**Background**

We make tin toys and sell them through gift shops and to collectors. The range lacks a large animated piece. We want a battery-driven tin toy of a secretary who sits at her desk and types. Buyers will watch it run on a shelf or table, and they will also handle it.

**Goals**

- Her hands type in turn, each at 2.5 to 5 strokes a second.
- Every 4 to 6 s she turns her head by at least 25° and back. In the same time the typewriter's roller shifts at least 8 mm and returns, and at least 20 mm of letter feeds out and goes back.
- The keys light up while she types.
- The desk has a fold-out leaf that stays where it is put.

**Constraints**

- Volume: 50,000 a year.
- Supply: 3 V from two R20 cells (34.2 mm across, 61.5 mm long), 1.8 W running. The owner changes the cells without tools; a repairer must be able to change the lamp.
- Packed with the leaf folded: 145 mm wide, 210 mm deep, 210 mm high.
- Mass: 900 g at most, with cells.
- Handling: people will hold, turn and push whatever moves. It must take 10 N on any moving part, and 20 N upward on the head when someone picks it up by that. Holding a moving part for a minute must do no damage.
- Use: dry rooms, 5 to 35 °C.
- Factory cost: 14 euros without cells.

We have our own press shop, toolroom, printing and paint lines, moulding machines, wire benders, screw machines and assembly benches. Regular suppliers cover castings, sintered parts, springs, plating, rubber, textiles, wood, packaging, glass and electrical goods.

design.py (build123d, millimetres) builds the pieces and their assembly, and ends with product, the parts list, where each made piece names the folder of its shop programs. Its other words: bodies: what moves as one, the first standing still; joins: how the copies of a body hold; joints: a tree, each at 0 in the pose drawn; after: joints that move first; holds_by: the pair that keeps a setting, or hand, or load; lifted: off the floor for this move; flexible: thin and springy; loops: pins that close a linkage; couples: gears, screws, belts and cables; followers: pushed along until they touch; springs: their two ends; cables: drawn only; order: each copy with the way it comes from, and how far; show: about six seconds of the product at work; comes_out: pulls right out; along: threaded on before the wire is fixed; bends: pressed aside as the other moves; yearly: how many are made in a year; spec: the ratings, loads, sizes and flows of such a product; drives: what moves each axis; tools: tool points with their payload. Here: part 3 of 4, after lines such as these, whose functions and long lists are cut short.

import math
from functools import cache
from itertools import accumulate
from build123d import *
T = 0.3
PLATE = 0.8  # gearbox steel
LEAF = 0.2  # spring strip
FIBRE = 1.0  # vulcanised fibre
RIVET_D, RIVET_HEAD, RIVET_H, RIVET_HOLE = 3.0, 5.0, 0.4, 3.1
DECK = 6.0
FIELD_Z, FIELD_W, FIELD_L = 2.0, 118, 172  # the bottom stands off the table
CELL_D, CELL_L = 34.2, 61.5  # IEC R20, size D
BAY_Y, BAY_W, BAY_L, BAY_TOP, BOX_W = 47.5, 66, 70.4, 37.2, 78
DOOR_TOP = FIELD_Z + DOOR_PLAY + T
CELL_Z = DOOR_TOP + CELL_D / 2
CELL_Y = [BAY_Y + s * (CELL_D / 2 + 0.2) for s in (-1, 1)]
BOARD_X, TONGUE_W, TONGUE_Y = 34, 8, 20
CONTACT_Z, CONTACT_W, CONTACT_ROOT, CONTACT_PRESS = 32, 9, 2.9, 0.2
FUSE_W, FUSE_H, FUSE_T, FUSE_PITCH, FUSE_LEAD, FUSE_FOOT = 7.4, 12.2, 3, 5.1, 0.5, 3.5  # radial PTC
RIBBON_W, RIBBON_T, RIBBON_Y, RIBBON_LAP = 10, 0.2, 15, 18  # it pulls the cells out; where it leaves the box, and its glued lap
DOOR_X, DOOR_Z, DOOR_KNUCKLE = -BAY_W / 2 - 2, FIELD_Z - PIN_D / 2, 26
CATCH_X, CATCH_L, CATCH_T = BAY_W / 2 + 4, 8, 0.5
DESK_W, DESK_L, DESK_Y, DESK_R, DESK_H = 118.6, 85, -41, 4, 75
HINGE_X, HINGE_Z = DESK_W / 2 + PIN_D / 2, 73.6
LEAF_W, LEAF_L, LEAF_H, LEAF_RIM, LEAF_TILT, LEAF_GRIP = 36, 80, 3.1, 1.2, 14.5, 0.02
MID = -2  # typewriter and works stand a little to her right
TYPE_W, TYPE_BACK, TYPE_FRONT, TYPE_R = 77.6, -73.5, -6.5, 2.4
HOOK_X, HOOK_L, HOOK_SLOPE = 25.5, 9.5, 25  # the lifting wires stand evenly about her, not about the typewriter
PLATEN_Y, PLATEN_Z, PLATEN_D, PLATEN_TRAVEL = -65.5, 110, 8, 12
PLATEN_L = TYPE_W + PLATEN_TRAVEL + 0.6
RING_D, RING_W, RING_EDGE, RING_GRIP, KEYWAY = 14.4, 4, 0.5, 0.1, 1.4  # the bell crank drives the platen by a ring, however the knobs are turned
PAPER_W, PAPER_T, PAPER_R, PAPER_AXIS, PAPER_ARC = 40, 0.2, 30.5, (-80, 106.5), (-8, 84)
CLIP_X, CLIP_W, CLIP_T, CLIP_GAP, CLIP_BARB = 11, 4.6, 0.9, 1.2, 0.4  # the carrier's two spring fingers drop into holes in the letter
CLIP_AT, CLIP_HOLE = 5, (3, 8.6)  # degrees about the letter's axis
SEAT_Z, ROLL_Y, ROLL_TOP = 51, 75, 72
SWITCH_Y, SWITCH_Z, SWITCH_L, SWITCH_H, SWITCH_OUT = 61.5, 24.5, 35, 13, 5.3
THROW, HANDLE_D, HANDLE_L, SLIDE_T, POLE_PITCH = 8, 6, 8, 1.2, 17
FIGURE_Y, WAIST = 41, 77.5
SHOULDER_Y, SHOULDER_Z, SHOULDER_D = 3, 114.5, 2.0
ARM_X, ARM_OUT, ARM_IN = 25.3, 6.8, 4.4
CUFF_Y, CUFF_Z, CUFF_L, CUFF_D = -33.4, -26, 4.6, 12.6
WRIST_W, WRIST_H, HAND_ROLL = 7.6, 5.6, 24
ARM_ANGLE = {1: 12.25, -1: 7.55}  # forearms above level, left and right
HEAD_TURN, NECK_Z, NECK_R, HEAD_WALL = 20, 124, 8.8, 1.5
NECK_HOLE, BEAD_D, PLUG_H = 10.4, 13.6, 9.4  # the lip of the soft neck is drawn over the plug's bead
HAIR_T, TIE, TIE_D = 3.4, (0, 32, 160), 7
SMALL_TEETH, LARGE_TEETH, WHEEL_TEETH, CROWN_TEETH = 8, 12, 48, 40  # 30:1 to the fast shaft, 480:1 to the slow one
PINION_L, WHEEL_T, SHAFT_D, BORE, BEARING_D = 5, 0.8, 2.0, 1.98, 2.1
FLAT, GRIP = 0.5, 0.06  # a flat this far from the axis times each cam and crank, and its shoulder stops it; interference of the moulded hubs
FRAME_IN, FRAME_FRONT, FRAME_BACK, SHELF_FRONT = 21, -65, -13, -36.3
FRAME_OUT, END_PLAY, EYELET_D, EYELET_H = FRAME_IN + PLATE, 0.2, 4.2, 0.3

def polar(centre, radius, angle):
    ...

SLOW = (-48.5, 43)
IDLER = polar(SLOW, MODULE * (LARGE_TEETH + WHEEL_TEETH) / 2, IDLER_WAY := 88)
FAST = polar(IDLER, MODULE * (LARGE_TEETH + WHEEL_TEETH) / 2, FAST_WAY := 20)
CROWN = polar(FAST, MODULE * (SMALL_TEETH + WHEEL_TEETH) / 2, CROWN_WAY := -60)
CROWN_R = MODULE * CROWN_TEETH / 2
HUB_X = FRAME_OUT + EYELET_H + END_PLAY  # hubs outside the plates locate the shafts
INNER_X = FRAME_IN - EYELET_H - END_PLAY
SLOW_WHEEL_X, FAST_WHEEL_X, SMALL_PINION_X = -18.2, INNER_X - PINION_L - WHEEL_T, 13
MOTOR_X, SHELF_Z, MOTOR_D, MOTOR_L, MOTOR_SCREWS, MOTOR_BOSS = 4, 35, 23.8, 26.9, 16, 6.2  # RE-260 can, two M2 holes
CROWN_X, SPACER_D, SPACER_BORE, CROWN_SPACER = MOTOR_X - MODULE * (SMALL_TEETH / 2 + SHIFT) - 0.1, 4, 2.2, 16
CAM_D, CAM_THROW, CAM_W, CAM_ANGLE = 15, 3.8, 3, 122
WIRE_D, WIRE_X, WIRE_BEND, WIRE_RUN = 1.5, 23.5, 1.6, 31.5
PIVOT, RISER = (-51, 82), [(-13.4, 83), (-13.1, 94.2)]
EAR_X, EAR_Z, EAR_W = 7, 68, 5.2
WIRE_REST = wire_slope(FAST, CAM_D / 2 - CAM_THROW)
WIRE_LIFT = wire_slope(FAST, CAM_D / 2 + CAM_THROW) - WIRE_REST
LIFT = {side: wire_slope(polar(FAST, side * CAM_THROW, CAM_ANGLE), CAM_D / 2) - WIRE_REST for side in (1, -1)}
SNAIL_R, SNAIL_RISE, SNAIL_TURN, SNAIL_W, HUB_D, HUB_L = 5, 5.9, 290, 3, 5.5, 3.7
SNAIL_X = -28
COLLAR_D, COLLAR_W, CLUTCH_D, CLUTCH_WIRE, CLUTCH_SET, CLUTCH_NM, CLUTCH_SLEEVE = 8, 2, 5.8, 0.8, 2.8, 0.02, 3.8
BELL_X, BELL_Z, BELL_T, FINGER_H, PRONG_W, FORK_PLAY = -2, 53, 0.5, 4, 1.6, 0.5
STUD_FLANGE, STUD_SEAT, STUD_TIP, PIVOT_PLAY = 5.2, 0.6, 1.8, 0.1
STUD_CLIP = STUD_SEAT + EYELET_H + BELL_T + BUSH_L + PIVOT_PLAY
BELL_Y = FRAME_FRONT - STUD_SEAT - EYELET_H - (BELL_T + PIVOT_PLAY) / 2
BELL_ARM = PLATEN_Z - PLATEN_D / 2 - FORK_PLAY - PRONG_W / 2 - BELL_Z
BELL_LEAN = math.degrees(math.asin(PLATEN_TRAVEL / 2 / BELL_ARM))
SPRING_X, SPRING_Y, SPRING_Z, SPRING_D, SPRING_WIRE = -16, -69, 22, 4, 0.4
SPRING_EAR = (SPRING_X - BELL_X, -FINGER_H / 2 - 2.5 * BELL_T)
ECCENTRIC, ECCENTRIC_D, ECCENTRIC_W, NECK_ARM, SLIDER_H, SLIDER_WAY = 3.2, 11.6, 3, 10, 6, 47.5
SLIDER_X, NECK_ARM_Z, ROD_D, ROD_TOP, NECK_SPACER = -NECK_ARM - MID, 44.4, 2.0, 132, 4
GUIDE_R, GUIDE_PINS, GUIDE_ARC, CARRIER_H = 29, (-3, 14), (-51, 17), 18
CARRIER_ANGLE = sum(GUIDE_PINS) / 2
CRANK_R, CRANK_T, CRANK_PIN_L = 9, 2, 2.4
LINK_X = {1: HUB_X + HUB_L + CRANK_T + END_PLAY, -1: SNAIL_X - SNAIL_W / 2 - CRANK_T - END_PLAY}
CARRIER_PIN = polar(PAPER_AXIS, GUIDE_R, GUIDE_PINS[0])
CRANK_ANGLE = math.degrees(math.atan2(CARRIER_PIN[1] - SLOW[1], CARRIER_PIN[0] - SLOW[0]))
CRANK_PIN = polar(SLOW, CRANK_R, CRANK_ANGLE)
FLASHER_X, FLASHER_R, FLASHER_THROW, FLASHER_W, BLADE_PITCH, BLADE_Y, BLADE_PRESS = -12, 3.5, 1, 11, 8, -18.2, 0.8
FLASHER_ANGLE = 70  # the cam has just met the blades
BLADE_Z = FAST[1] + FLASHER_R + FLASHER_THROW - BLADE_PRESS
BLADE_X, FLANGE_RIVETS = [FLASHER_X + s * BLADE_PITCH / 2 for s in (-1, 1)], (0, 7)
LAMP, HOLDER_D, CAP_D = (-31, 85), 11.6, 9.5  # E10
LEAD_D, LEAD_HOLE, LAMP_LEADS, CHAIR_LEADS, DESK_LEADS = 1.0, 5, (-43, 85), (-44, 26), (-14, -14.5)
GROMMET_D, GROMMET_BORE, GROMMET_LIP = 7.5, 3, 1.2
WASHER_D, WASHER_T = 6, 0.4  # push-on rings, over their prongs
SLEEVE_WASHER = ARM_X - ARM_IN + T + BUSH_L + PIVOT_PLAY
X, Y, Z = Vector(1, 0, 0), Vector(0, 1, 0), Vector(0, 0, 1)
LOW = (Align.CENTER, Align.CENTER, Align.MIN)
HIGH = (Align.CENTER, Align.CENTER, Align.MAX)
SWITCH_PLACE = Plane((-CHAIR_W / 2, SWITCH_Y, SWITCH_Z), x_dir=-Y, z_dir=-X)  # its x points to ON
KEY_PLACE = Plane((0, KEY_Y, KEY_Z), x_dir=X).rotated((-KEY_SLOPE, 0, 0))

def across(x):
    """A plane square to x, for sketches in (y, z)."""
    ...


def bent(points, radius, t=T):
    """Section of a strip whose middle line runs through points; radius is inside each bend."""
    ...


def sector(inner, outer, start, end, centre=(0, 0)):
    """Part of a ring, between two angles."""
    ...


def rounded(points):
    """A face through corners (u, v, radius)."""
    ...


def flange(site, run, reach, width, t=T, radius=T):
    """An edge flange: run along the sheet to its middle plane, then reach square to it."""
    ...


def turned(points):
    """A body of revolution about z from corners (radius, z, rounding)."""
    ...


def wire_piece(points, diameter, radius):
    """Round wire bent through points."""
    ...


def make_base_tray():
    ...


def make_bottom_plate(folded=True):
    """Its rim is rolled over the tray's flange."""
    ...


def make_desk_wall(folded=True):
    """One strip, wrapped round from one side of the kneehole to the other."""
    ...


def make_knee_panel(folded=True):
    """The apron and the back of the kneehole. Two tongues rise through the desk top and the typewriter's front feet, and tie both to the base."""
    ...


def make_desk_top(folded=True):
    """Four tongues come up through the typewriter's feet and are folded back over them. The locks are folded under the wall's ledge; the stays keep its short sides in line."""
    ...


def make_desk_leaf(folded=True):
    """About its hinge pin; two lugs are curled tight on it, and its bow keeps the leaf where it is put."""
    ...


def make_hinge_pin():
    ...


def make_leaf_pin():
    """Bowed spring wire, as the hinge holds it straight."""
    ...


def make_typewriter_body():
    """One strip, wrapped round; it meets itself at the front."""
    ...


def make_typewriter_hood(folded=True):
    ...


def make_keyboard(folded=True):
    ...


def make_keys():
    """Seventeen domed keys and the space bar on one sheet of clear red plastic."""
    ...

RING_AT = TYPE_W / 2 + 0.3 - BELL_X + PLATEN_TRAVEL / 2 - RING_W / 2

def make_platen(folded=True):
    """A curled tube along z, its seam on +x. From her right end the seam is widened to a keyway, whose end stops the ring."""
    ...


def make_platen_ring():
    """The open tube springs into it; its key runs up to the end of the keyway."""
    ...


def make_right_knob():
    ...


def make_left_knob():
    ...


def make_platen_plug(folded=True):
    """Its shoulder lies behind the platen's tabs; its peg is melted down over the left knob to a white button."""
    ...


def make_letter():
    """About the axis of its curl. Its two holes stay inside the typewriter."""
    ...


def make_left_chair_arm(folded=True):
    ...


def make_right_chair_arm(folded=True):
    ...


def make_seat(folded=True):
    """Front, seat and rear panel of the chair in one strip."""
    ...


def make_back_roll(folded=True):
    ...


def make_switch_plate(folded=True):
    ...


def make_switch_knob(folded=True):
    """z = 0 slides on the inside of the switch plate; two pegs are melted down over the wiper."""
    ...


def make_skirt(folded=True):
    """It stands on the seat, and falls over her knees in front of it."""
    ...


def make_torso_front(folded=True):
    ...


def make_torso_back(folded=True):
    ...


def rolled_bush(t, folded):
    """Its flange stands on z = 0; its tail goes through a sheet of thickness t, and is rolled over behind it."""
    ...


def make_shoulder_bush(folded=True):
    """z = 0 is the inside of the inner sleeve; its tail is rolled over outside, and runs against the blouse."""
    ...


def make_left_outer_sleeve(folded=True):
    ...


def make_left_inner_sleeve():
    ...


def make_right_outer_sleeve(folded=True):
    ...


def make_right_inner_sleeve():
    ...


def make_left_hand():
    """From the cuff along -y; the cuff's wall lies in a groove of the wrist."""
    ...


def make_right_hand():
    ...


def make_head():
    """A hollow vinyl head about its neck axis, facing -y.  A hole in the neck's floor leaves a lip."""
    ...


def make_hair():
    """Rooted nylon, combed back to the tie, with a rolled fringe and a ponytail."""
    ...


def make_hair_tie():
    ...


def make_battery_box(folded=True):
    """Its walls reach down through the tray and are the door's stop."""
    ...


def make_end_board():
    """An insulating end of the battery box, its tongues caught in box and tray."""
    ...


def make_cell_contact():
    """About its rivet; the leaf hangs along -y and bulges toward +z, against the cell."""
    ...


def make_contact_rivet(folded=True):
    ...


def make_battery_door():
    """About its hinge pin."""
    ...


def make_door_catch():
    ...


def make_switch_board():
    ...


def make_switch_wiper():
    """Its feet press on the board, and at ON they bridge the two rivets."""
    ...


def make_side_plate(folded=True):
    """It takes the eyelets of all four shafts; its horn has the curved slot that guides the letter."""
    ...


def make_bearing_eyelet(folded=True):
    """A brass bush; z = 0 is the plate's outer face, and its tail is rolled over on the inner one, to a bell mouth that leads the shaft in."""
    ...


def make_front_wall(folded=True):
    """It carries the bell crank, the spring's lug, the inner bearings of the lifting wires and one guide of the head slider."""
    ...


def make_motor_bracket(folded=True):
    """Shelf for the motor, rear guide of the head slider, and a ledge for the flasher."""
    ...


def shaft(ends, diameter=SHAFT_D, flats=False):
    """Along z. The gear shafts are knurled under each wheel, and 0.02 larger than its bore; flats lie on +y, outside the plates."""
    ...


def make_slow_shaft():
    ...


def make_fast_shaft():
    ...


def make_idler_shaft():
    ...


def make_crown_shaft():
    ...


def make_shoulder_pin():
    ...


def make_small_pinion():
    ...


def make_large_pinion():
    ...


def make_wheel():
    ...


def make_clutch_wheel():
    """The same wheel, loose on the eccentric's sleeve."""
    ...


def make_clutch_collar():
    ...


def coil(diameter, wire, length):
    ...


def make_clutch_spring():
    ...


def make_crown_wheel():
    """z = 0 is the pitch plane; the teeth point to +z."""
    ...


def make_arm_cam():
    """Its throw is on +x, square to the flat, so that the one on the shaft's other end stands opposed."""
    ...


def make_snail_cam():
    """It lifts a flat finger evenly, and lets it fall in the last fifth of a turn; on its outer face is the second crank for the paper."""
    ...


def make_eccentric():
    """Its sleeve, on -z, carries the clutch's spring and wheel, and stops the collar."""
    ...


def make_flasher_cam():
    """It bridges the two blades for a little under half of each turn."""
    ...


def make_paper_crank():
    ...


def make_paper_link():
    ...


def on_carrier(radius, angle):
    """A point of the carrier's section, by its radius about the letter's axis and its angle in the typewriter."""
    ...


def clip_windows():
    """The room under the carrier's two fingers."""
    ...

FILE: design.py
def make_paper_carrier():
    """z = 0 passes through its guide pins. The letter is pushed down its curved back, under two fingers, until it stands on the ledge and their barbs drop in."""
    axis, spread, foot = on_carrier(0, 0), on_carrier(GUIDE_R, GUIDE_PINS[0])[0], on_carrier(PAPER_R + PAPER_T, PAPER_ARC[0])[0]
    under, over, top = PAPER_R + 2 * PAPER_T, PAPER_R + 2 * PAPER_T + CLIP_T, CARRIER_H / 2
    with BuildPart() as carrier:
        with BuildSketch(across(0)):
            with Locations(axis):
                Circle(PAPER_R)
            add(rounded([(top, -1), (top, 3), (3.5 - top, 3), (-top, 0), (-top, -1)]), mode=Mode.INTERSECT)
            add(rounded([(foot, -1), (top, -1), (top, on_carrier(over, PAPER_ARC[0])[1], 0.8), (foot, on_carrier(over, PAPER_ARC[0])[1])]))
        extrude(amount=FRAME_IN - END_PLAY, both=True)
        add(clip_windows(), mode=Mode.SUBTRACT)
        with BuildSketch(*(across(s * CLIP_X) for s in (-1, 1))):
            add(sector(under, over, 89 + PAPER_ARC[0] - CARRIER_ANGLE, 103 - CARRIER_ANGLE, axis))
            add(rounded([on_carrier(under + 0.1, 2), (*on_carrier(PAPER_R + PAPER_T - CLIP_BARB - 0.1, CLIP_AT), 1.2), on_carrier(under + 0.1, 10)]))
            add(rounded([on_carrier(under - 0.1, 9), on_carrier(over - 0.3, 13.2), on_carrier(under - 0.1, 13.2)]), mode=Mode.SUBTRACT)
        extrude(amount=CLIP_W / 2, both=True)
        for s in (-1, 1):
            for y, end in ((spread, LINK_X[s] + s * (CRANK_PIN_L - END_PLAY)), (-spread, s * (FRAME_OUT + 0.8))):
                add(across(0).shift_origin((0, y, 0)) * shaft(sorted((s * (FRAME_IN - 2), end))))
    return carrier.part

def make_bell_crank():
    """Spring-tempered, about its rivet. The finger rides on the snail cam; the fork's round prongs lead the platen's ring in and carry it."""
    reach, prong, root = SNAIL_X - BELL_X, (RING_W + FORK_PLAY + PRONG_W) / 2, PLATEN_Z - RING_D / 2 - 2 * FORK_PLAY - BELL_Z
    with BuildPart() as crank:
        with BuildSketch(Plane.XZ):
            Circle(3.4)
            half = [(3, 0), (2, root - 5), (prong + PRONG_W / 2, root - 2), (prong + PRONG_W / 2, BELL_ARM), (prong - PRONG_W / 2, BELL_ARM), (prong - PRONG_W / 2, root, 0.4)]
            add(rounded(half + [(-x, *rest) for x, *rest in reversed(half)]))
            with Locations([(s * prong, BELL_ARM) for s in (-1, 1)]):
                Circle(PRONG_W / 2)
            Rectangle(-reach - 2 * BELL_T, FINGER_H, align=(Align.MAX, Align.CENTER))
            Circle(RIVET_HOLE / 2, mode=Mode.SUBTRACT)
        extrude(amount=BELL_T / 2, both=True)
        add(flange(((reach + 2 * BELL_T, 0, 0), -X, Y), 2 * BELL_T, SLOW[0] + SNAIL_R + SNAIL_RISE - BELL_Y, FINGER_H, BELL_T, 1.5 * BELL_T))
        add(flange(((SPRING_EAR[0], 0, -FINGER_H / 2), -Z, -Y), 2 * BELL_T, BELL_Y - SPRING_Y + 2.2, 5, BELL_T, 1.5 * BELL_T))
        with Locations((SPRING_EAR[0], SPRING_Y - BELL_Y, SPRING_EAR[1])):
            Cylinder(0.8, 2, mode=Mode.SUBTRACT)
    return crank.part


def make_crank_bush(folded=True):
    """z = 0 is the bell crank's front face; its tail is rolled over in the tempered crank, and runs against the stud's collar."""
    return rolled_bush(BELL_T, folded)


def make_shoulder_rivet(folded=True):
    """The bell crank's pivot, riveted into the front wall while that is loose; z = 0 is the shoulder."""
    pin, end = SHAFT_D / 2, STUD_CLIP + STUD_TIP
    upset = [(pin, -PLATE), (1.6, -PLATE), (1.6, -PLATE - 0.6, 0.3), (0, -PLATE - 0.6)] if folded else [(pin, -PLATE - 1.5, 0.2), (0, -PLATE - 1.5)]
    with BuildPart() as rivet:
        add(turned([(0, end), (pin - 0.3, end), (pin, end - 0.3), (pin, STUD_SEAT), (STUD_FLANGE / 2, STUD_SEAT, 0.2), (STUD_FLANGE / 2, 0), (pin, 0), *upset]))
    return rivet.part


SPRING_FOOT = Vector(MID + SPRING_X, SPRING_Y, SPRING_Z)
SPRING_HEAD = Vector(MID + BELL_X, SPRING_Y, BELL_Z) + Vector(SPRING_EAR[0], 0, SPRING_EAR[1] - 0.1).rotate(Axis.Y, -BELL_LEAN)
SPRING_L = (SPRING_HEAD - SPRING_FOOT).length


def make_return_spring():
    return coil(SPRING_D, SPRING_WIRE, SPRING_L)


def make_head_slider():
    """About the middle of its yoke; the notch at its far end takes the neck rod's arm."""
    front, notch = FRAME_FRONT - SLOW[0] - ECCENTRIC - 1, FIGURE_Y - SLOW[0]
    with BuildPart() as slider:
        with BuildSketch():
            with Locations((front, 0)):
                RectangleRounded(notch + 3.6 - front, SLIDER_H, 1, align=(Align.MIN, Align.CENTER))
            RectangleRounded(ECCENTRIC_D + 4.6, ECCENTRIC_D + 2 * ECCENTRIC + 5, 6)
            RectangleRounded(ECCENTRIC_D + 0.15, ECCENTRIC_D + 2 * ECCENTRIC + 0.6, 4, mode=Mode.SUBTRACT)
            with Locations((notch, NECK_ARM_Z - SLOW[1] + 1.5)):
                RectangleRounded(ROD_D + 0.45, ROD_D + 3.4, 0.6, mode=Mode.SUBTRACT)
        extrude(amount=PLATE)
    return slider.part


def lifting_wire_path(side):
    """About the pivot: through both bearings, over the cam, up through the keyboard, and in under the hand."""
    riser = [(side * HOOK_X - MID, y - PIVOT[0], z - PIVOT[1]) for y, z in RISER]
    hook = Vector(riser[-1]) + Vector(-side, 0, math.tan(math.radians(HOOK_SLOPE))) * HOOK_L
    return [(side * (EAR_X - 2.5), 0, 0), (side * WIRE_X, 0, 0), (side * WIRE_X, *polar((0, 0), WIRE_RUN, WIRE_REST)), *riser, tuple(hook)]


def make_left_wire():
    return wire_piece(lifting_wire_path(1), WIRE_D, WIRE_BEND)


def make_right_wire():
    return wire_piece(lifting_wire_path(-1), WIRE_D, WIRE_BEND)


NECK_ROD = [(-NECK_ARM - 4, 0, NECK_ARM_Z), (0, 0, NECK_ARM_Z), (0, 0, ROD_TOP)]


def make_neck_rod():
    with BuildPart() as rod:
        add(wire_piece(NECK_ROD, ROD_D, ROD_D))
        chamfer([edge for end in rod.faces().filter_by(GeomType.PLANE) for edge in end.edges()], 0.3)
    return rod.part


def make_neck_plug():
    """Pressed on the rod to the end of its bore. The neck's lip lies in the groove under its bead, and slips round there if the head is forced."""
    groove, bead, bore, depth = NECK_HOLE / 2 + 0.04, HEAD_WALL + 0.1, (ROD_D - GRIP) / 2, ROD_TOP - NECK_Z
    with BuildPart() as plug:
        add(turned([(0, PLUG_H), (3.8, PLUG_H, 1), (BEAD_D / 2, bead + 0.8), (BEAD_D / 2, bead), (groove, bead), (groove, 0), (NECK_R - 0.4, 0), (NECK_R - 0.4, -1.2),
                    (3.9, -1.2), (3.3, 7, 0.3), (2.4, 7, 0.3), (2.3, -0.5), (bore + 0.4, -0.5), (bore, 0), (bore, depth), (0, depth)]))
    return plug.part


def make_flasher_board():
    with BuildPart() as board:
        with BuildSketch():
            with Locations(((BLADE_X[0] + FLANGE_RIVETS[1]) / 2, 0)):
                RectangleRounded(FLANGE_RIVETS[1] - BLADE_X[0] + 9.4, 9.4, 1.5)
            with Locations([(x, 0) for x in (*BLADE_X, *FLANGE_RIVETS)]):
                Circle(RIVET_HOLE / 2, mode=Mode.SUBTRACT)
        extrude(amount=FIBRE)
    return board.part


def make_flasher_blade():
    """About its rivet; the tail on +y takes the lead."""
    reach = BLADE_Y - FAST[0] + 3
    with BuildPart() as blade:
        with BuildSketch():
            RectangleRounded(6.4, 6.4, 1.5)
            with Locations((0, 6)):
                RectangleRounded(3, reach + 6, 0.8, align=(Align.CENTER, Align.MAX))
            Circle(RIVET_HOLE / 2, mode=Mode.SUBTRACT)
        extrude(amount=LEAF)
    return blade.part


# ---------------------------------------------------------------- bought parts, all
MOTOR_LUGS = [(s * 4, MOTOR_D / 2 + 2.5, -MOTOR_L + 3) for s in (-1, 1)]


def make_motor():
    with BuildPart() as motor:
        Cylinder(MOTOR_D / 2, MOTOR_L, align=HIGH)
        fillet(motor.edges().filter_by(GeomType.CIRCLE), 1)
        Cylinder(MOTOR_BOSS / 2, 1.7, align=LOW)
        Cylinder(4, MOTOR_L + 1.5, align=HIGH)
        with Locations(MOTOR_LUGS):
            Box(2, 4, 0.4, align=(Align.CENTER, Align.MAX, Align.CENTER))
        Cylinder(SHAFT_D / 2 + 0.03, 2 * MOTOR_L - 4, mode=Mode.SUBTRACT)
        with GridLocations(MOTOR_SCREWS, 0, 2, 1):
            Cylinder(1, 3.2, align=HIGH, mode=Mode.SUBTRACT)
    return motor.part


def make_motor_shaft():
    return shaft((-MOTOR_L + 2.1, CROWN[1] - CROWN_R + PINION_L / 2 - SHELF_Z))


def make_screw():
    """ISO 7045 M2x3."""
    with BuildPart() as screw:
        add(turned([(0, 1.6), (1.2, 1.6), (2, 0.72), (2, 0), (1, 0), (1, -2.76), (0.75, -3), (0, -3)]))
    return screw.part


def solid_rivet(diameter, grip):
    dome = [(0.875, 0), (0.8, 0.2), (0.62, 0.41), (0.35, 0.55), (0, 0.6)]
    with BuildPart() as rivet:
        add(turned([(r * diameter, z * diameter) for r, z in reversed(dome)] + [(diameter / 2, 0), (diameter / 2, -grip)] + [(r * diameter, -grip - z * diameter) for r, z in dome]))
    return rivet.part


def push_on_washer(shaft_d):
    with BuildPart() as washer:
        Cylinder(WASHER_D / 2, WASHER_T, align=LOW)
        Cylinder(shaft_d / 2 - 0.04, WASHER_T, align=LOW, mode=Mode.SUBTRACT)
    return washer.part


def spacer(length):
    with BuildPart() as tube:
        Cylinder(SPACER_D / 2, length, align=LOW)
        Cylinder(SPACER_BORE / 2, length, align=LOW, mode=Mode.SUBTRACT)
    return tube.part


def make_cell_ribbon():
    """From its lap on the box's roof, in through the slot, and over both cells; its tail hangs free in the corner behind the second."""
    over, under, back, tail = BAY_TOP + RIBBON_T / 2, BAY_TOP - T - RIBBON_T / 2 - 0.05, CELL_Y[1] + CELL_D / 2 + RIBBON_T, DOOR_TOP + RIBBON_T
    with BuildPart() as ribbon:
        with BuildSketch(across(0)):
            add(bent([(RIBBON_Y + RIBBON_LAP, over), (RIBBON_Y, over), (RIBBON_Y, under), (back, under), (back, tail)], [0.1, 0.1, CELL_D / 2], RIBBON_T))
        extrude(amount=RIBBON_W / 2, both=True)
    return ribbon.part


def make_solder_tag():
    with BuildPart() as tag:
        with BuildSketch():
            Circle(3)
            RectangleRounded(6.5, 2.6, 1, align=(Align.MIN, Align.CENTER))
            Circle(RIVET_HOLE / 2, mode=Mode.SUBTRACT)
        extrude(amount=LEAF)
    return tag.part


def ptc(off, leads):
    """A radial fuse that hangs under z = 0, with the corners of its lead on +y."""
    with BuildPart() as fuse:
        with Locations((off, 0, -3)):
            Box(FUSE_T, FUSE_W, FUSE_H, align=HIGH)
        fillet(fuse.edges(), 1)
        add([wire_piece([(x, s * y, z) for x, y, z in [(off, FUSE_PITCH / 2, -5), (off, FUSE_PITCH / 2, 0), *leads]], FUSE_LEAD, 1) for s in (-1, 1)])
    return fuse.part


def make_fuse():
    """Its leads are spread along y to the two rivets."""
    reach = CELL_Y[1] - BAY_Y
    return ptc(FUSE_T / 2 - 0.6, [(0, reach - 4, 0), (0, reach + 1.8, 0)])


def make_motor_fuse():
    """One foot is soldered on the motor's plus lug, the other to the red leads."""
    return ptc(FUSE_FOOT, [(0, FUSE_PITCH / 2, 0)])


def make_grommet():
    """The sheet lies in its groove, on z = 0."""
    rim, neck, bore, low, high = GROMMET_D / 2, LEAD_HOLE / 2, GROMMET_BORE / 2, -GROMMET_LIP, PLATE + GROMMET_LIP
    with BuildPart() as grommet:
        add(turned([(bore, low, 0.5), (rim, low, 0.9), (rim, 0), (neck, 0), (neck, PLATE), (rim, PLATE), (rim, high, 0.9), (bore, high, 0.5)]))
    return grommet.part


def make_cell():
    """Size D, plus on +z."""
    with BuildPart() as cell:
        add(turned([(0, 0), (CELL_D / 2, 0, 1), (CELL_D / 2, CELL_L - 1.5, 1), (4.5, CELL_L - 1.5), (4.5, CELL_L, 0.4), (0, CELL_L)]))
    return cell.part


HOLDER_LUGS = [(0, s * 3.5, -5.5) for s in (-1, 1)]


def make_lamp_holder():
    """E10, with both poles insulated from the frame; the side plate snaps in between z = 0 and the barb."""
    body, barb = HOLDER_D / 2 - 0.05, HOLDER_D / 2 + 0.3
    with BuildPart() as holder:
        add(turned([(0, -2.5), (6.6, -2.5), (6.6, 0), (body, 0), (body, PLATE + 0.04), (barb, PLATE + 0.04), (body, 3), (body, 10), (CAP_D / 2, 10), (CAP_D / 2, 0.5), (0, 0.5)]))
        with Locations(HOLDER_LUGS):
            Box(2.4, 0.4, 3.2, align=LOW)
    return holder.part


def make_bulb():
    with BuildPart() as bulb:
        add(turned([(0, 0), (1.5, 0), (CAP_D / 2, 2), (CAP_D / 2, 12.5), (3.6, 13.5), (3.6, 16), (0, 16)]))
        with Locations((0, 0, 18)):
            Sphere(5.5)
    return bulb.part


# ---------------------------------------------------------------- places
def axle(centre, x=0.0, angle=0.0):
    """On a cross shaft of the works: the piece's z along x, its x turned from +y toward +z."""
    return Pos(MID + x, *centre) * Rot(angle, 0, 0) * Plane.YZ.location


def shoulder(side):
    return Pos(side * ARM_X, FIGURE_Y + SHOULDER_Y, SHOULDER_Z) * Rot(-ARM_ANGLE[side], 0, 0)


def wrist(side):
    return shoulder(side) * Pos(0, CUFF_Y, CUFF_Z) * Rot(0, side * HAND_ROLL, 0)


def cell_end(side, y):
    return Plane((side * BOARD_X, y, CONTACT_Z), x_dir=-side * Y, z_dir=-side * X).location


def facing(way):
    """How a wheel stands to take a pinion's tooth from that way."""
    return way + 180 / WHEEL_TEETH


CARRIER_AT = polar(PAPER_AXIS, GUIDE_R * math.cos(math.radians(CARRIER_ANGLE - GUIDE_PINS[0])), CARRIER_ANGLE)
WORKS, SITTER, KEYS, SWITCH = Pos(MID), Pos(0, FIGURE_Y), Pos(MID) * KEY_PLACE.location, SWITCH_PLACE.location
NECK, MOTOR = SITTER * Rot(0, 0, HEAD_TURN), Pos(MID + MOTOR_X, CROWN[0], SHELF_Z)
PLATEN = Plane((MID + TYPE_W / 2 + 0.3, PLATEN_Y, PLATEN_Z), x_dir=-Z, z_dir=-X).location
CELL_ENDS = [cell_end(side, y) for side in (-1, 1) for y in CELL_Y]
POLES = [SWITCH * Pos((THROW + s * POLE_PITCH) / 2, 0, 0) * Rot(0, 0, 90 + s * 90) for s in (1, -1)]
BLADES = [Pos(MID + x, BLADE_Y, BLADE_Z) for x in BLADE_X]
HOLDER = axle(LAMP, -FRAME_OUT, -90)
MOTOR_FUSE = MOTOR * Pos(MOTOR_LUGS[1]) * Pos(FUSE_PITCH / 2, -2.9, 0.2 + FUSE_LEAD / 2) * Rot(0, 0, 90) * Rot(180, 0, 0)
TAIL_X = BOARD_X + FIBRE + 0.6  # ends of the cell contacts' rivets

if __name__ == "__main__":
    link, side_plate, wheel, large_pinion, small_pinion, arm_cam = make_paper_link(), make_side_plate(), make_wheel(), make_large_pinion(), make_small_pinion(), make_arm_cam()
    end_board, contact, contact_rivet, blade, cell, tag = make_end_board(), make_cell_contact(), make_contact_rivet(), make_flasher_blade(), make_cell(), make_solder_tag()
    eyelet, grommet, washer, wire_washer, screw, board_rivet = make_bearing_eyelet(), make_grommet(), push_on_washer(SHAFT_D), push_on_washer(WIRE_D), make_screw(), solid_rivet(RIVET_D, FIBRE + PLATE)
    bush = make_shoulder_bush()
    assembly = Compound(children=[
        Pos() * make_base_tray(),  # Base tray-1
        Pos() * make_bottom_plate(),  # Bottom plate-1
        Pos(DOOR_X, BAY_Y, DOOR_Z) * make_battery_door(),  # Battery door-1
        Pos(DOOR_X, BAY_Y, DOOR_Z) * Rot(90, 0, 0) * make_hinge_pin(),  # Hinge pin-1
        Pos(CATCH_X, BAY_Y, FIELD_Z) * make_door_catch(),  # Door catch-1
        Pos(CATCH_X, BAY_Y, FIELD_Z + T) * solid_rivet(2, T + CATCH_T),  # Catch rivet-1
        Pos() * make_battery_box(),  # Battery box-1
        *[Pos(x, BAY_Y, 0) * Plane.YZ.location * end_board for x in (-BOARD_X - FIBRE, BOARD_X)],  # End board
        *[end * contact for end in CELL_ENDS],  # Cell contact
        *[place * contact_rivet for place in [p * Pos(0, 0, LEAF) for p in CELL_ENDS + BLADES] + [p * Pos(0, 0, FIBRE) for p in POLES]],  # Contact rivet
        *[Pos(s * CELL_L / 2, y, CELL_Z) * Rot(0, -s * 90, 0) * cell for s, y in zip((1, -1), CELL_Y)],  # Cell
        Pos() * make_cell_ribbon(),  # Cell ribbon-1
        Pos(TAIL_X + FUSE_LEAD / 2, BAY_Y, CONTACT_Z) * make_fuse(),  # Fuse-1
        *[place * grommet for place in (Pos(*CHAIR_LEADS, DECK - T), Pos(*DESK_LEADS, DECK - T), axle(LAMP_LEADS, -FRAME_OUT))],  # Grommet
        Pos() * make_desk_wall(),  # Desk wall-1
        Pos() * make_knee_panel(),  # Knee panel-1
        Pos() * make_desk_top(),  # Desk top-1
        Pos(HINGE_X, DESK_Y, HINGE_Z) * Rot(0, -LEAF_TILT, 0) * make_desk_leaf(),  # Desk leaf-1
        Pos(HINGE_X, DESK_Y, HINGE_Z) * Rot(90, 0, 0) * make_leaf_pin(),  # Leaf pin-1
        WORKS * make_typewriter_body(),  # Typewriter body-1
        WORKS * make_typewriter_hood(),  # Typewriter hood-1
        KEYS * make_keyboard(),  # Keyboard-1
        KEYS * Pos(0, 0, -T) * make_keys(),  # Keys-1
        PLATEN * make_platen(),  # Platen-1
        PLATEN * Pos(0, 0, RING_AT) * make_platen_ring(),  # Platen ring-1
        PLATEN * Pos(0, 0, PLATEN_L) * make_right_knob(),  # Right knob-1
        PLATEN * Rot(180, 0, 0) * make_left_knob(),  # Left knob-1
        PLATEN * Rot(180, 0, 0) * make_platen_plug(),  # Platen plug-1
        Pos(MID, *PAPER_AXIS) * make_letter(),  # Letter-1
        Pos() * make_left_chair_arm(),  # Left chair arm-1
        Pos() * make_right_chair_arm(),  # Right chair arm-1
        Pos() * make_seat(),  # Seat-1
        Pos() * make_back_roll(),  # Back roll-1
        SWITCH * make_switch_plate(),  # Switch plate-1
        SWITCH * Pos(-THROW / 2, 0, SWITCH_OUT - T) * make_switch_knob(),  # Switch knob-1
        SWITCH * Pos(-THROW / 2, 0, SWITCH_OUT - T - SLIDE_T) * make_switch_wiper(),  # Switch wiper-1
        SWITCH * make_switch_board(),  # Switch board-1
        *[pole * Pos(0, 0, -LEAF) * tag for pole in POLES],  # Solder tag
        SITTER * make_skirt(),  # Skirt-1
        SITTER * make_torso_front(),  # Torso front-1
        SITTER * make_torso_back(),  # Torso back-1
        Pos(0, FIGURE_Y + SHOULDER_Y, SHOULDER_Z) * Plane.YZ.location * make_shoulder_pin(),  # Shoulder pin-1
        *[Pos(0, FIGURE_Y + SHOULDER_Y, SHOULDER_Z) * Rot(0, s * 90, 0) * Pos(0, 0, SLEEVE_WASHER) * washer for s in (1, -1)],  # Push-on washer
        *[shoulder(s) * Rot(0, s * 90, 0) * Pos(0, 0, T - ARM_IN) * bush for s in (1, -1)],  # Shoulder bush
        shoulder(1) * make_left_outer_sleeve(),  # Left outer sleeve-1
        shoulder(1) * make_left_inner_sleeve(),  # Left inner sleeve-1
        wrist(1) * make_left_hand(),  # Left hand-1
        shoulder(-1) * make_right_outer_sleeve(),  # Right outer sleeve-1
        shoulder(-1) * make_right_inner_sleeve(),  # Right inner sleeve-1
        wrist(-1) * make_right_hand(),  # Right hand-1
        SITTER * make_neck_rod(),  # Neck rod-1
        SITTER * Pos(0, 0, SEAT_Z) * washer,  # Push-on washer-3
        SITTER * Pos(0, 0, NECK_ARM_Z + ROD_D - 0.4) * spacer(NECK_SPACER),  # Neck spacer-1
        NECK * Pos(0, 0, NECK_Z) * make_neck_plug(),  # Neck plug-1
        NECK * make_head(),  # Head-1
        NECK * make_hair(),  # Hair-1
        NECK * Pos(TIE) * Rot(90, 0, 0) * make_hair_tie(),  # Hair tie-1
        *[Pos(MID + x) * side_plate for x in (-FRAME_OUT, FRAME_IN)],  # Side plate
        *[Pos(MID + s * FRAME_OUT, *centre) * Rot(0, s * 90, 0) * eyelet for s in (-1, 1) for centre in (SLOW, IDLER, FAST, CROWN)],  # Bearing eyelet
        WORKS * make_front_wall(),  # Front wall-1
        WORKS * make_motor_bracket(),  # Motor bracket-1
        MOTOR * make_motor(),  # Motor-1
        MOTOR * make_motor_shaft(),  # Motor shaft-1
        MOTOR_FUSE * make_motor_fuse(),  # Motor fuse-1
        *[MOTOR * Pos(s * MOTOR_SCREWS / 2, 0, PLATE) * screw for s in (-1, 1)],  # Motor screw
        Pos(MID + MOTOR_X, CROWN[0], CROWN[1] - CROWN_R - PINION_L / 2) * Rot(0, 0, 180) * small_pinion,  # Small pinion-1
        axle(CROWN) * make_crown_shaft(),  # Crown shaft-1
        axle(CROWN, CROWN_X, 180 / CROWN_TEETH - 90) * make_crown_wheel(),  # Crown wheel-1
        axle(CROWN, SMALL_PINION_X, CROWN_WAY + 180) * small_pinion,  # Small pinion-2
        axle(CROWN, EYELET_H - FRAME_IN) * spacer(CROWN_SPACER),  # Crown spacer-1
        axle(CROWN, INNER_X - WASHER_T) * washer,  # Push-on washer-4
        axle(FAST, 0, CAM_ANGLE) * make_fast_shaft(),  # Fast shaft-1
        axle(FAST, FAST_WHEEL_X, facing(CROWN_WAY)) * wheel,  # Wheel-1
        axle(FAST, INNER_X - PINION_L, FAST_WAY + 180) * large_pinion,  # Large pinion-1
        axle(FAST, FLASHER_X - FLASHER_W / 2, FLASHER_ANGLE) * make_flasher_cam(),  # Flasher cam-1
        axle(FAST, HUB_X, CAM_ANGLE) * arm_cam,  # Arm cam-1
        axle(FAST, -HUB_X, CAM_ANGLE) * Rot(0, 180, 0) * arm_cam,  # Arm cam-2
        axle(IDLER) * make_idler_shaft(),  # Idler shaft-1
        axle(IDLER, INNER_X - WHEEL_T, facing(FAST_WAY)) * wheel,  # Wheel-2
        axle(IDLER, -INNER_X, IDLER_WAY + 180) * large_pinion,  # Large pinion-2
        axle(SLOW, 0, CRANK_ANGLE) * make_slow_shaft(),  # Slow shaft-1
        axle(SLOW, SLOW_WHEEL_X, facing(IDLER_WAY)) * make_clutch_wheel(),  # Clutch wheel-1
        axle(SLOW, SLOW_WHEEL_X - COLLAR_W) * make_clutch_collar(),  # Clutch collar-1
        axle(SLOW, SLOW_WHEEL_X + WHEEL_T) * make_clutch_spring(),  # Clutch spring-1
        axle(SLOW, SLIDER_X - ECCENTRIC_W / 2, -90) * make_eccentric(),  # Eccentric-1
        axle(SLOW, SNAIL_X - SNAIL_W / 2) * make_snail_cam(),  # Snail cam-1
        axle(SLOW, HUB_X, CRANK_ANGLE) * make_paper_crank(),  # Paper crank-1
        *[axle(CRANK_PIN, x, CRANK_ANGLE) * link for x in (LINK_X[1], LINK_X[-1] - PLATE)],  # Paper link
        axle(CRANK_PIN, LINK_X[1] + PLATE + END_PLAY) * washer,  # Push-on washer-5
        axle(CARRIER_PIN, LINK_X[1] + PLATE + END_PLAY) * washer,  # Push-on washer-6
        axle(CRANK_PIN, LINK_X[-1] - PLATE - END_PLAY - WASHER_T) * washer,  # Push-on washer-7
        axle(CARRIER_PIN, LINK_X[-1] - PLATE - END_PLAY - WASHER_T) * washer,  # Push-on washer-8
        Pos(MID, *CARRIER_AT) * Rot(CARRIER_ANGLE - 90, 0, 0) * make_paper_carrier(),  # Paper carrier-1
        axle(SLOW, SLIDER_X - PLATE / 2) * make_head_slider(),  # Head slider-1
        Pos(MID + BELL_X, BELL_Y, BELL_Z) * Rot(0, -BELL_LEAN, 0) * make_bell_crank(),  # Bell crank-1
        Pos(MID + BELL_X, BELL_Y - BELL_T / 2, BELL_Z) * Rot(90, 0, 0) * make_crank_bush(),  # Crank bush-1
        Pos(MID + BELL_X, FRAME_FRONT, BELL_Z) * Rot(90, 0, 0) * make_shoulder_rivet(),  # Shoulder rivet-1
        Pos(MID + BELL_X, FRAME_FRONT - STUD_CLIP, BELL_Z) * Rot(90, 0, 0) * washer,  # Push-on washer-9
        Plane(SPRING_FOOT, z_dir=SPRING_HEAD - SPRING_FOOT).location * make_return_spring(),  # Return spring-1
        Pos(MID, *PIVOT) * Rot(LIFT[1], 0, 0) * make_left_wire(),  # Left wire-1
        Pos(MID, *PIVOT) * Rot(LIFT[-1], 0, 0) * make_right_wire(),  # Right wire-1
        *[Pos(MID, *PIVOT) * Rot(0, s * 90, 0) * Pos(0, 0, EAR_X - PLATE / 2 - END_PLAY - WASHER_T) * wire_washer for s in (1, -1)],  # Wire washer
        Pos(MID, BLADE_Y, BLADE_Z - FIBRE) * make_flasher_board(),  # Flasher board-1
        *[place * blade for place in BLADES],  # Flasher blade
        *[Pos(MID + x, BLADE_Y, BLADE_Z) * board_rivet for x in FLANGE_RIVETS],  # Board rivet
        HOLDER * make_lamp_holder(),  # Lamp holder-1
        HOLDER * Pos(0, 0, 0.5) * make_bulb(),  # Bulb-1
    ])


# ---------------------------------------------------------------- the product
def made(name, material, finish, **words):
    return {name: {"folder": name.lower().replace(" ", "_"), "material": material, "finish": finish, **words}}


def point(place, *at):
    return [round(v, 3) for v in (place * Pos(*at)).position]


def on_shaft(centre, x=0.0):
    return [MID + x, *centre]


def put(*copies, way=None, travel=10, **words):
    return {"put": list(copies), **({"from": list(way), "travel": travel} if way else {}), **words}


def group(name, first, *steps):
    return {"group": name, "steps": [put(first), *steps]}


def lead(colour, *stations):
    return {"d": LEAD_D, "finish": colour + " plastic", "through": [["frame", list(at), list(way)] for at, way in stations]}


def through_base(off):
    """Down through the chair's grommet, along inside the base, and up through the desk's."""
    (x0, y0), (x1, y1) = CHAIR_LEADS, DESK_LEADS
    down, up, turn = (x0 + off, y0 + 0.6), (x1 + 0.6, y1 + off), DECK - UNDER
    return [((*down, DECK + 4), -Z), ((*down, DECK), -Z), ((down[0], down[1] - turn, UNDER), -Y), ((down[0], 0, UNDER), -Y),
            ((x0 + 14, up[1], UNDER), X), ((up[0] - turn, up[1], UNDER), X), ((*up, DECK), Z), ((*up, DECK + 2), Z)]


def through_plate(off):
    """Out through the side plate's grommet, to the lamp holder."""
    return [((MID + x, LAMP_LEADS[0], LAMP_LEADS[1] + off), -X) for x in (2 - FRAME_IN, -FRAME_OUT - 1.5)]


TIN, STEEL, WIRE, BRONZE, SINTER, ACETAL = "steel DC01", "steel DC01", "cold-heading steel C10C", "phosphor bronze", "sintered steel", "acetal (POM)"
BRIGHT, RED, BLUE, MINT, BLOUSE, OAK, FLESH = "tin plated steel", "#c8201e paint", "#35566b paint", "#a5cdb4 paint", "#ecd0c0 paint", "#e6c47c paint", "#f2cf98 plastic"
MOTOR_NAME = "RE-260RA-18130 DC motor 3 V 1.2 W"  # about 6000 rpm at this load
RATIO = CROWN_TEETH / SMALL_TEETH * WHEEL_TEETH / SMALL_TEETH * (WHEEL_TEETH / LARGE_TEETH) ** 2
ARM_REST, ARM_TOSS, PAPER_SWING, NECK_SWING = 4, 85, 44, math.degrees(math.atan(ECCENTRIC / NECK_ARM))
OUTWARD, KEY_UPWARD = {"Left": X, "Right": -X}, KEY_PLACE.z_dir
UNDER, PAIR = 2.9, 0.55  # the leads' height inside the base; half their spacing in a grommet
MINUS_LUG = Vector(point(MOTOR * Pos(0, -0.6, 0), *MOTOR_LUGS[0]))
FUSED = point(MOTOR_FUSE, FUSE_FOOT / 2, FUSE_PITCH / 2, 0)
BEHIND = FRAME_BACK + 1.6
LINKS = {"left link": LINK_X[1], "right link": LINK_X[-1]}
EYELETS = {k: [f"Bearing eyelet-{4 * k - n}" for n in range(4)] for k in (1, 2)}

product = {
    "name": "Typing tin toy",
    "yearly": 50000,
    "pieces": {
        **made("Base tray", TIN, "#0f7a62 paint"),
        **made("Bottom plate", TIN, BRIGHT, set=True),
        **made("Battery door", TIN, BRIGHT),
        **made("Door catch", STEEL, "zinc steel"),
        **made("Hinge pin", WIRE, "zinc steel"),
        **made("Battery box", TIN, BRIGHT, set=True),

        **made("End board", "card", "#8a3b22 plastic"),  # all three boards are vulcanised fibre
        **made("Cell contact", "spring steel", "nickel", flexible=True),
        **made("Contact rivet", "brass C260", "brass", set=True),
        **made("Desk wall", TIN, OAK, set=True),
        **made("Knee panel", TIN, OAK, set=True),
        **made("Desk top", TIN, MINT, set=True),
        **made("Desk leaf", TIN, MINT, set=True),
        **made("Leaf pin", "spring steel", "blackened steel"),
        **made("Typewriter body", TIN, BLUE),
        **made("Typewriter hood", TIN, BLUE, set=True),
        **made("Keyboard", TIN, "white paint", set=True),
        **made("Keys", "PS", "#8c1020 plastic"),  # clear red, so that the bulb shines through
        **made("Platen", TIN, BRIGHT, set=True),
        **made("Platen ring", ACETAL, "white plastic"),
        **made("Right knob", TIN, "black paint"),
        **made("Left knob", TIN, "black paint"),
        **made("Platen plug", "PS", "white plastic", set=True),
        **made("Letter", "PET", "white plastic", flexible=True),
        **made("Left chair arm", TIN, RED, set=True),
        **made("Right chair arm", TIN, RED, set=True),
        **made("Seat", TIN, RED, set=True),
        **made("Back roll", TIN, RED, set=True),
        **made("Switch plate", TIN, RED, set=True),
        **made("Switch knob", "PS", "#2f9e5b plastic", set=True),
        **made("Switch wiper", "spring steel", "nickel", flexible=True),
        **made("Switch board", "card", "#8a3b22 plastic"),
        **made("Skirt", TIN, "#f0d22a paint", set=True),
        **made("Torso front", TIN, BLOUSE, set=True),
        **made("Torso back", TIN, BLOUSE, set=True),
        **made("Shoulder pin", WIRE, "zinc steel"),
        **made("Shoulder bush", "brass C260", "brass", set=True),
        **made("Left outer sleeve", TIN, BLOUSE, set=True),
        **made("Left inner sleeve", TIN, BLOUSE),
        **made("Right outer sleeve", TIN, BLOUSE, set=True),
        **made("Right inner sleeve", TIN, BLOUSE),
        **made("Left hand", "TPE", FLESH),
        **made("Right hand", "TPE", FLESH),
        **made("Neck rod", WIRE, "zinc steel"),
        **made("Neck plug", ACETAL, "white plastic"),
        **made("Head", "PVC", FLESH, flexible=True),  # soft vinyl, cast from plastisol
        **made("Side plate", STEEL, "zinc steel", set=True),
        **made("Bearing eyelet", "brass C260", "brass", set=True),
        **made("Front wall", STEEL, "zinc steel", set=True),
        **made("Motor bracket", STEEL, "zinc steel", set=True),
        **made("Small pinion", "brass C360", "brass"),
        **made("Large pinion", "brass C360", "brass"),
        **made("Wheel", "brass C260", "brass"),
        **made("Clutch wheel", "brass C260", "brass"),
        **made("Clutch collar", SINTER, "steel"),
        **made("Clutch spring", "spring steel", "steel"),
        **made("Crown wheel", "zinc", "zinc"),
        **made("Crown shaft", WIRE, "steel"),
        **made("Fast shaft", WIRE, "steel"),
        **made("Idler shaft", WIRE, "steel"),
        **made("Slow shaft", WIRE, "steel"),
        **made("Arm cam", ACETAL, "white plastic"),
        **made("Flasher cam", "sintered bronze", "bronze"),
        **made("Snail cam", ACETAL, "white plastic"),
        **made("Eccentric", ACETAL, "white plastic"),
        **made("Paper crank", ACETAL, "white plastic"),
        **made("Paper link", STEEL, "zinc steel"),
        **made("Paper carrier", ACETAL, "black plastic"),
        **made("Head slider", STEEL, "zinc steel"),
        **made("Bell crank", "steel C45", "blackened steel"),
        **made("Crank bush", "brass C260", "brass", set=True),
        **made("Shoulder rivet", WIRE, "zinc steel", set=True),
        **made("Return spring", "spring steel", "steel"),
        **made("Left wire", "steel C45", "blackened steel", flexible=True),
        **made("Right wire", "steel C45", "blackened steel", flexible=True),
        **made("Flasher board", "card", "#8a3b22 plastic"),
        **made("Flasher blade", BRONZE, BRONZE, flexible=True),
        "Motor": {"bought": MOTOR_NAME, "material": "steel", "finish": "zinc steel", "grams": 27,
                  "threads": [{"male": False, "d": 2, "pitch": 0.4, "from": [s * MOTOR_SCREWS / 2, 0, 0], "to": [s * MOTOR_SCREWS / 2, 0, -3.2]} for s in (-1, 1)]},
        "Motor shaft": {"bought": MOTOR_NAME, "material": "steel", "finish": "steel", "grams": 1},
        "Motor screw": {"bought": "ISO7045 M2x3"},  # locked with varnish
        "Catch rivet": {"bought": "RIVET 2x0.8"},
        "Board rivet": {"bought": "RIVET 3x1.8"},
        "Push-on washer": {"bought": "push-on retaining clip for a 2 mm shaft, 6 mm outside", "material": "spring steel", "finish": "blackened steel", "grams": 0.03, "flexible": True},
        "Wire washer": {"bought": "push-on retaining clip for a 1.5 mm shaft, 6 mm outside", "material": "spring steel", "finish": "blackened steel", "grams": 0.03, "flexible": True},
        "Solder tag": {"bought": "solder tag, 3 mm eye", "material": "brass", "finish": "brass", "grams": 0.05},
        "Fuse": {"bought": "PTC resettable fuse 0.9 A hold 30 V, radial", "material": "plastic", "finish": "#d8b020 plastic", "grams": 0.4},
        "Motor fuse": {"bought": "PTC resettable fuse 0.5 A hold 1 A trip 60 V, radial", "material": "plastic", "finish": "#d8b020 plastic", "grams": 0.4},
        "Crown spacer": {"bought": "brass spacer 2.2 x 4 x 16", "material": "brass", "finish": "brass", "grams": 1.2},
        "Neck spacer": {"bought": "brass spacer 2.2 x 4 x 4", "material": "brass", "finish": "brass", "grams": 0.3},
        "Cell ribbon": {"bought": "polyester ribbon 10 mm wide, 110 long", "material": "fabric", "finish": "#c8201e fabric", "grams": 0.2, "flexible": True},
        "Grommet": {"bought": "rubber grommet, 3 mm bore for a 5 mm hole", "material": "rubber", "finish": "black rubber", "grams": 0.1},
        "Cell": {"bought": "D cell R20 1.5 V zinc-carbon", "material": "steel", "finish": "#20509a paint", "grams": 90},
        "Lamp holder": {"bought": "E10 lamp holder, insulated, snap-in, two solder lugs", "material": "PA6", "finish": "white plastic", "grams": 2,
                        "threads": [{"male": False, "d": CAP_D, "pitch": 1.81, "from": [0, 0, 10], "to": [0, 0, 0.5]}]},
        "Bulb": {"bought": "E10 bulb 2.5 V 0.2 A", "material": "glass", "finish": "clear", "grams": 1.6,
                 "threads": [{"male": True, "d": CAP_D, "pitch": 1.81, "from": [0, 0, 12.5], "to": [0, 0, 2]}]},
        "Hair": {"bought": "nylon doll hair, 10 g hank", "material": "fabric", "finish": "#a8701e fabric", "grams": 10},
        "Hair tie": {"bought": "elastic hair band 7 mm", "material": "rubber", "finish": "#e8d9a8 rubber", "grams": 0.1},
    },
    "bodies": {
        "frame": ["Base tray-1"],
        "rotor": ["Motor shaft-1", "Small pinion-1"],
        "crown shaft": ["Crown shaft-1", "Crown wheel-1", "Small pinion-2", "Crown spacer-1", "Push-on washer-4"],
        "fast shaft": ["Fast shaft-1", "Wheel-1", "Large pinion-1", "Flasher cam-1", "Arm cam-1", "Arm cam-2"],
        "idler shaft": ["Idler shaft-1", "Wheel-2", "Large pinion-2"],
        "last wheel": ["Clutch wheel-1"],
        "slow shaft": ["Slow shaft-1", "Clutch collar-1", "Clutch spring-1", "Eccentric-1", "Snail cam-1", "Paper crank-1", "Push-on washer-5", "Push-on washer-7"],
        "left wire": ["Left wire-1", "Wire washer-1"],
        "right wire": ["Right wire-1", "Wire washer-2"],
        "left arm": ["Left outer sleeve-1", "Left inner sleeve-1", "Shoulder bush-1", "Left hand-1"],
        "right arm": ["Right outer sleeve-1", "Right inner sleeve-1", "Shoulder bush-2", "Right hand-1"],
        "bell crank": ["Bell crank-1", "Crank bush-1"],
        "platen": ["Platen-1", "Platen ring-1", "Right knob-1", "Left knob-1", "Platen plug-1"],
        "left link": ["Paper link-1"],
        "right link": ["Paper link-2"],
        "paper": ["Paper carrier-1", "Letter-1", "Push-on washer-6", "Push-on washer-8"],
        "slider": ["Head slider-1"],
        "head": ["Neck rod-1", "Push-on washer-3", "Neck spacer-1", "Neck plug-1", "Head-1", "Hair-1", "Hair tie-1"],
        "leaf": ["Desk leaf-1"],
        "switch": ["Switch knob-1", "Switch wiper-1"],
        "door": ["Battery door-1"],
        "catch": ["Door catch-1"],
        "cell 1": ["Cell-1"],
        "cell 2": ["Cell-2"],
    },
    # Between sheet pieces, a stake is a tab folded over behind its slot, which can be bent back to reach the bulb and the works
    # A crimp is the base's rolled seam, or a knuckle curled tight on its pin
    "joins": [
        *[[f"{name}-1", "Base tray-1", "stake"] for name in ("Desk wall", "Knee panel", "Battery box", "Left chair arm", "Right chair arm", "Seat", "Side plate")],
        ["Side plate-2", "Base tray-1", "stake"],
        ["Bottom plate-1", "Base tray-1", "crimp"],
        ["Bottom plate-1", "Hinge pin-1", "crimp"],
        ["Desk wall-1", "Leaf pin-1", "crimp"],
        ["Desk top-1", "Desk wall-1", "stake"],
        ["Desk top-1", "Typewriter body-1", "stake"],
        *[["Knee panel-1", held, "stake"] for held in ("Desk top-1", "Typewriter body-1")],
        ["Typewriter hood-1", "Typewriter body-1", "stake"],
        ["Keyboard-1", "Typewriter hood-1", "stake"],
        ["Platen-1", "Right knob-1", "stake"],
        ["Platen plug-1", "Left knob-1", "stake"],
        ["Platen-1", "Platen plug-1", "stake"],
        ["Platen ring-1", "Platen-1", "press"],
        ["Paper carrier-1", "Letter-1", "snap"],
        ["Cell ribbon-1", "Battery box-1", "glue"],
        ["Back roll-1", "Seat-1", "stake"],
        ["Switch plate-1", "Right chair arm-1", "stake"],
        ["Switch knob-1", "Switch wiper-1", "stake"],
        ["Skirt-1", "Seat-1", "stake"],
        ["Torso front-1", "Torso back-1", "stake"],
        *[[f"Torso {half}-1", "Skirt-1", "stake"] for half in ("front", "back")],
        *[[f"{side} outer sleeve-1", f"{side} inner sleeve-1", "stake"] for side in OUTWARD],
        *[[f"Shoulder bush-{k}", f"{side} inner sleeve-1", "stake"] for k, side in enumerate(OUTWARD, 1)],
        ["Neck plug-1", "Neck rod-1", "press"],
        ["Head-1", "Neck plug-1", "snap"],
        ["Hair-1", "Head-1", "sew"],
        ["Hair tie-1", "Hair-1", "tie"],
        *[[f"{name}-1", f"Side plate-{k}", "stake"] for name in ("Front wall", "Motor bracket") for k in (1, 2)],
        *[[eyelet, f"Side plate-{k}", "stake"] for k in (1, 2) for eyelet in EYELETS[k]],
        ["Shoulder rivet-1", "Front wall-1", "stake"],
        ["Crank bush-1", "Bell crank-1", "stake"],
        ["Lamp holder-1", "Side plate-1", "snap"],
        *[["Fuse-1", f"Contact rivet-{k}", "solder"] for k in (3, 4)],
        ["Motor fuse-1", "Motor-1", "solder"],
        *[[f"Grommet-{k}", sheet, "snap"] for k, sheet in enumerate(["Base tray-1"] * 2 + ["Side plate-1"], 1)],
        *[[f"Contact rivet-{k}", held, "stake"] for k, held in enumerate(["End board-1"] * 2 + ["End board-2"] * 2 + ["Flasher board-1"] * 2 + ["Solder tag-1", "Solder tag-2"], 1)],
        ["Small pinion-1", "Motor shaft-1", "press"],
        *[[hub, "Crown shaft-1", "press"] for hub in ("Crown wheel-1", "Small pinion-2")],
        *[[hub, "Fast shaft-1", "press"] for hub in ("Wheel-1", "Large pinion-1", "Flasher cam-1", "Arm cam-1", "Arm cam-2")],
        *[[hub, "Idler shaft-1", "press"] for hub in ("Wheel-2", "Large pinion-2")],
        *[[hub, "Slow shaft-1", "press"] for hub in ("Clutch collar-1", "Eccentric-1", "Snail cam-1", "Paper crank-1")],
        *[[f"Push-on washer-{k}", f"{pin}-1", "clamp"] for k, pin in enumerate(["Shoulder pin"] * 2 + ["Neck rod", "Crown shaft", "Paper crank", "Paper carrier", "Snail cam", "Paper carrier", "Shoulder rivet"], 1)],
        *[[f"Wire washer-{k}", f"{side} wire-1", "clamp"] for k, side in enumerate(OUTWARD, 1)],
    ],
    "joints": [
        {"name": "last wheel", "type": "hinge", "on": "frame", "moves": "last wheel", "at": on_shaft(SLOW, SLOW_WHEEL_X), "axis": [-1, 0, 0]},
        {"name": "clutch", "type": "hinge", "on": "last wheel", "moves": "slow shaft", "at": on_shaft(SLOW, SLOW_WHEEL_X), "axis": [-1, 0, 0], "holds_by": ["Clutch spring-1", "Clutch wheel-1"]},
        {"name": "idler shaft", "type": "hinge", "on": "frame", "moves": "idler shaft", "at": on_shaft(IDLER), "axis": [-1, 0, 0]},
        {"name": "fast shaft", "type": "hinge", "on": "frame", "moves": "fast shaft", "at": on_shaft(FAST), "axis": [-1, 0, 0]},
        {"name": "crown shaft", "type": "hinge", "on": "frame", "moves": "crown shaft", "at": on_shaft(CROWN), "axis": [-1, 0, 0]},
        {"name": "rotor", "type": "hinge", "on": "frame", "moves": "rotor", "at": point(MOTOR), "axis": [0, 0, 1]},
        {"name": "left wire", "type": "hinge", "on": "frame", "moves": "left wire", "at": on_shaft(PIVOT, FRAME_IN), "axis": [1, 0, 0], "range": [-LIFT[1], WIRE_LIFT - LIFT[1]]},
        {"name": "right wire", "type": "hinge", "on": "frame", "moves": "right wire", "at": on_shaft(PIVOT, -FRAME_IN), "axis": [1, 0, 0], "range": [-LIFT[-1], WIRE_LIFT - LIFT[-1]]},
        {"name": "left arm", "type": "hinge", "on": "frame", "moves": "left arm", "at": point(shoulder(1), -ARM_IN, 0, 0), "axis": [-1, 0, 0], "range": [ARM_REST - ARM_ANGLE[1], ARM_TOSS - ARM_ANGLE[1]]},
        {"name": "right arm", "type": "hinge", "on": "frame", "moves": "right arm", "at": point(shoulder(-1), ARM_IN, 0, 0), "axis": [-1, 0, 0], "range": [ARM_REST - ARM_ANGLE[-1], ARM_TOSS - ARM_ANGLE[-1]]},
        {"name": "bell crank", "type": "hinge", "on": "frame", "moves": "bell crank", "at": [MID + BELL_X, BELL_Y, BELL_Z], "axis": [0, 1, 0], "range": [0, 2 * BELL_LEAN]},
        {"name": "platen", "type": "turn-slide", "on": "frame", "moves": "platen", "at": [MID, PLATEN_Y, PLATEN_Z], "axis": [1, 0, 0], "range": {"slide": [0, PLATEN_TRAVEL]}},
        *[{"name": name, "type": "hinge", "on": "slow shaft", "moves": name, "at": on_shaft(CRANK_PIN, x), "axis": [1, 0, 0]} for name, x in LINKS.items()],
        # The carrier's four pins run in two curved slots about this axis
        {"name": "paper", "type": "hinge", "on": "frame", "moves": "paper", "at": on_shaft(PAPER_AXIS), "axis": [1, 0, 0], "range": [-PAPER_SWING, 0]},
        {"name": "slider", "type": "slide", "on": "frame", "moves": "slider", "at": on_shaft(SLOW, SLIDER_X), "axis": [0, 1, 0], "range": [-ECCENTRIC, ECCENTRIC]},
        {"name": "head", "type": "hinge", "on": "frame", "moves": "head", "at": [0, FIGURE_Y, WAIST], "axis": [0, 0, 1], "range": [-NECK_SWING, NECK_SWING]},
        {"name": "leaf", "type": "hinge", "on": "frame", "moves": "leaf", "at": [HINGE_X, DESK_Y, HINGE_Z], "axis": [0, -1, 0], "range": [-90 - LEAF_TILT, 10], "holds_by": ["Desk leaf-1", "Leaf pin-1"]},
        {"name": "switch", "type": "slide", "on": "frame", "moves": "switch", "at": point(SWITCH, 0, 0, SWITCH_OUT), "axis": [0, -1, 0], "range": [0, THROW], "holds_by": ["Switch wiper-1", "Switch board-1"]},
        {"name": "catch", "type": "hinge", "on": "frame", "moves": "catch", "at": [CATCH_X, BAY_Y, FIELD_Z], "axis": [0, 0, 1], "holds_by": ["Door catch-1", "Catch rivet-1"]},
        {"name": "door", "type": "hinge", "on": "frame", "moves": "door", "at": [DOOR_X, BAY_Y, DOOR_Z], "axis": [0, 1, 0], "range": [0, 150], "after": {"catch": 90}, "lifted": True, "holds_by": ["Door catch-1", "Battery door-1"]},
        *[{"name": f"cell {k}", "type": "slide", "on": "frame", "moves": f"cell {k}", "at": [0, y, CELL_Z], "axis": [0, 0, -1], "range": [0, BAY_TOP], "after": {"catch": 90, "door": 150},
           "comes_out": True, "lifted": True, "holds_by": [f"Cell contact-{k}", f"Cell-{k}"]} for k, y in enumerate(CELL_Y, 1)],
    ],
    # One motor drives all five motions. Its gears could give the slow shaft 0.29 N m; the clutch passes on no more than it is set to.
    "drives": [{"joint": "last wheel", "by": ["Motor-1", "Motor shaft-1"], "rated": CLUTCH_NM, "peak": CLUTCH_NM, "speed": 6000 * 6 / RATIO, "brake": False}],
    "couples": [
        {"follows": "idler shaft", "drive": "last wheel", "ratio": -WHEEL_TEETH / LARGE_TEETH, "between": ["Large pinion-2", "Clutch wheel-1"]},
        {"follows": "fast shaft", "drive": "idler shaft", "ratio": -WHEEL_TEETH / LARGE_TEETH, "between": ["Large pinion-1", "Wheel-2"]},
        {"follows": "crown shaft", "drive": "fast shaft", "ratio": -WHEEL_TEETH / SMALL_TEETH, "between": ["Small pinion-2", "Wheel-1"]},
        {"follows": "rotor", "drive": "crown shaft", "ratio": CROWN_TEETH / SMALL_TEETH, "between": ["Small pinion-1", "Crown wheel-1"]},
        {"follows": "platen.slide", "drive": "bell crank", "ratio": PLATEN_TRAVEL / (2 * BELL_LEAN), "between": ["Platen ring-1", "Bell crank-1"]},  # one ring in a fork
    ],
    "followers": [
        *[{"joint": f"{side.lower()} wire", "between": [f"{side} wire-1", f"Arm cam-{k}"], "toward": -1} for k, side in enumerate(OUTWARD, 1)],
        *[{"joint": f"{side.lower()} arm", "between": [f"{side} hand-1", f"{side} wire-1"], "toward": -1} for side in OUTWARD],
        {"joint": "bell crank", "between": ["Bell crank-1", "Snail cam-1"], "toward": -1},
    ],
    "loops": [
        *[{"between": [name, "paper"], "at": on_shaft(CARRIER_PIN, x), "axis": [1, 0, 0]} for name, x in LINKS.items()],
        {"between": ["slider", "slow shaft"], "type": "slot", "along": [0, 0, 1], "at": on_shaft((SLOW[0], SLOW[1] - ECCENTRIC), SLIDER_X), "axis": [1, 0, 0]},
        {"between": ["head", "slider"], "type": "slot", "along": [1, 0, 0], "at": [-NECK_ARM, FIGURE_Y, NECK_ARM_Z], "axis": [0, 0, 1]},
    ],
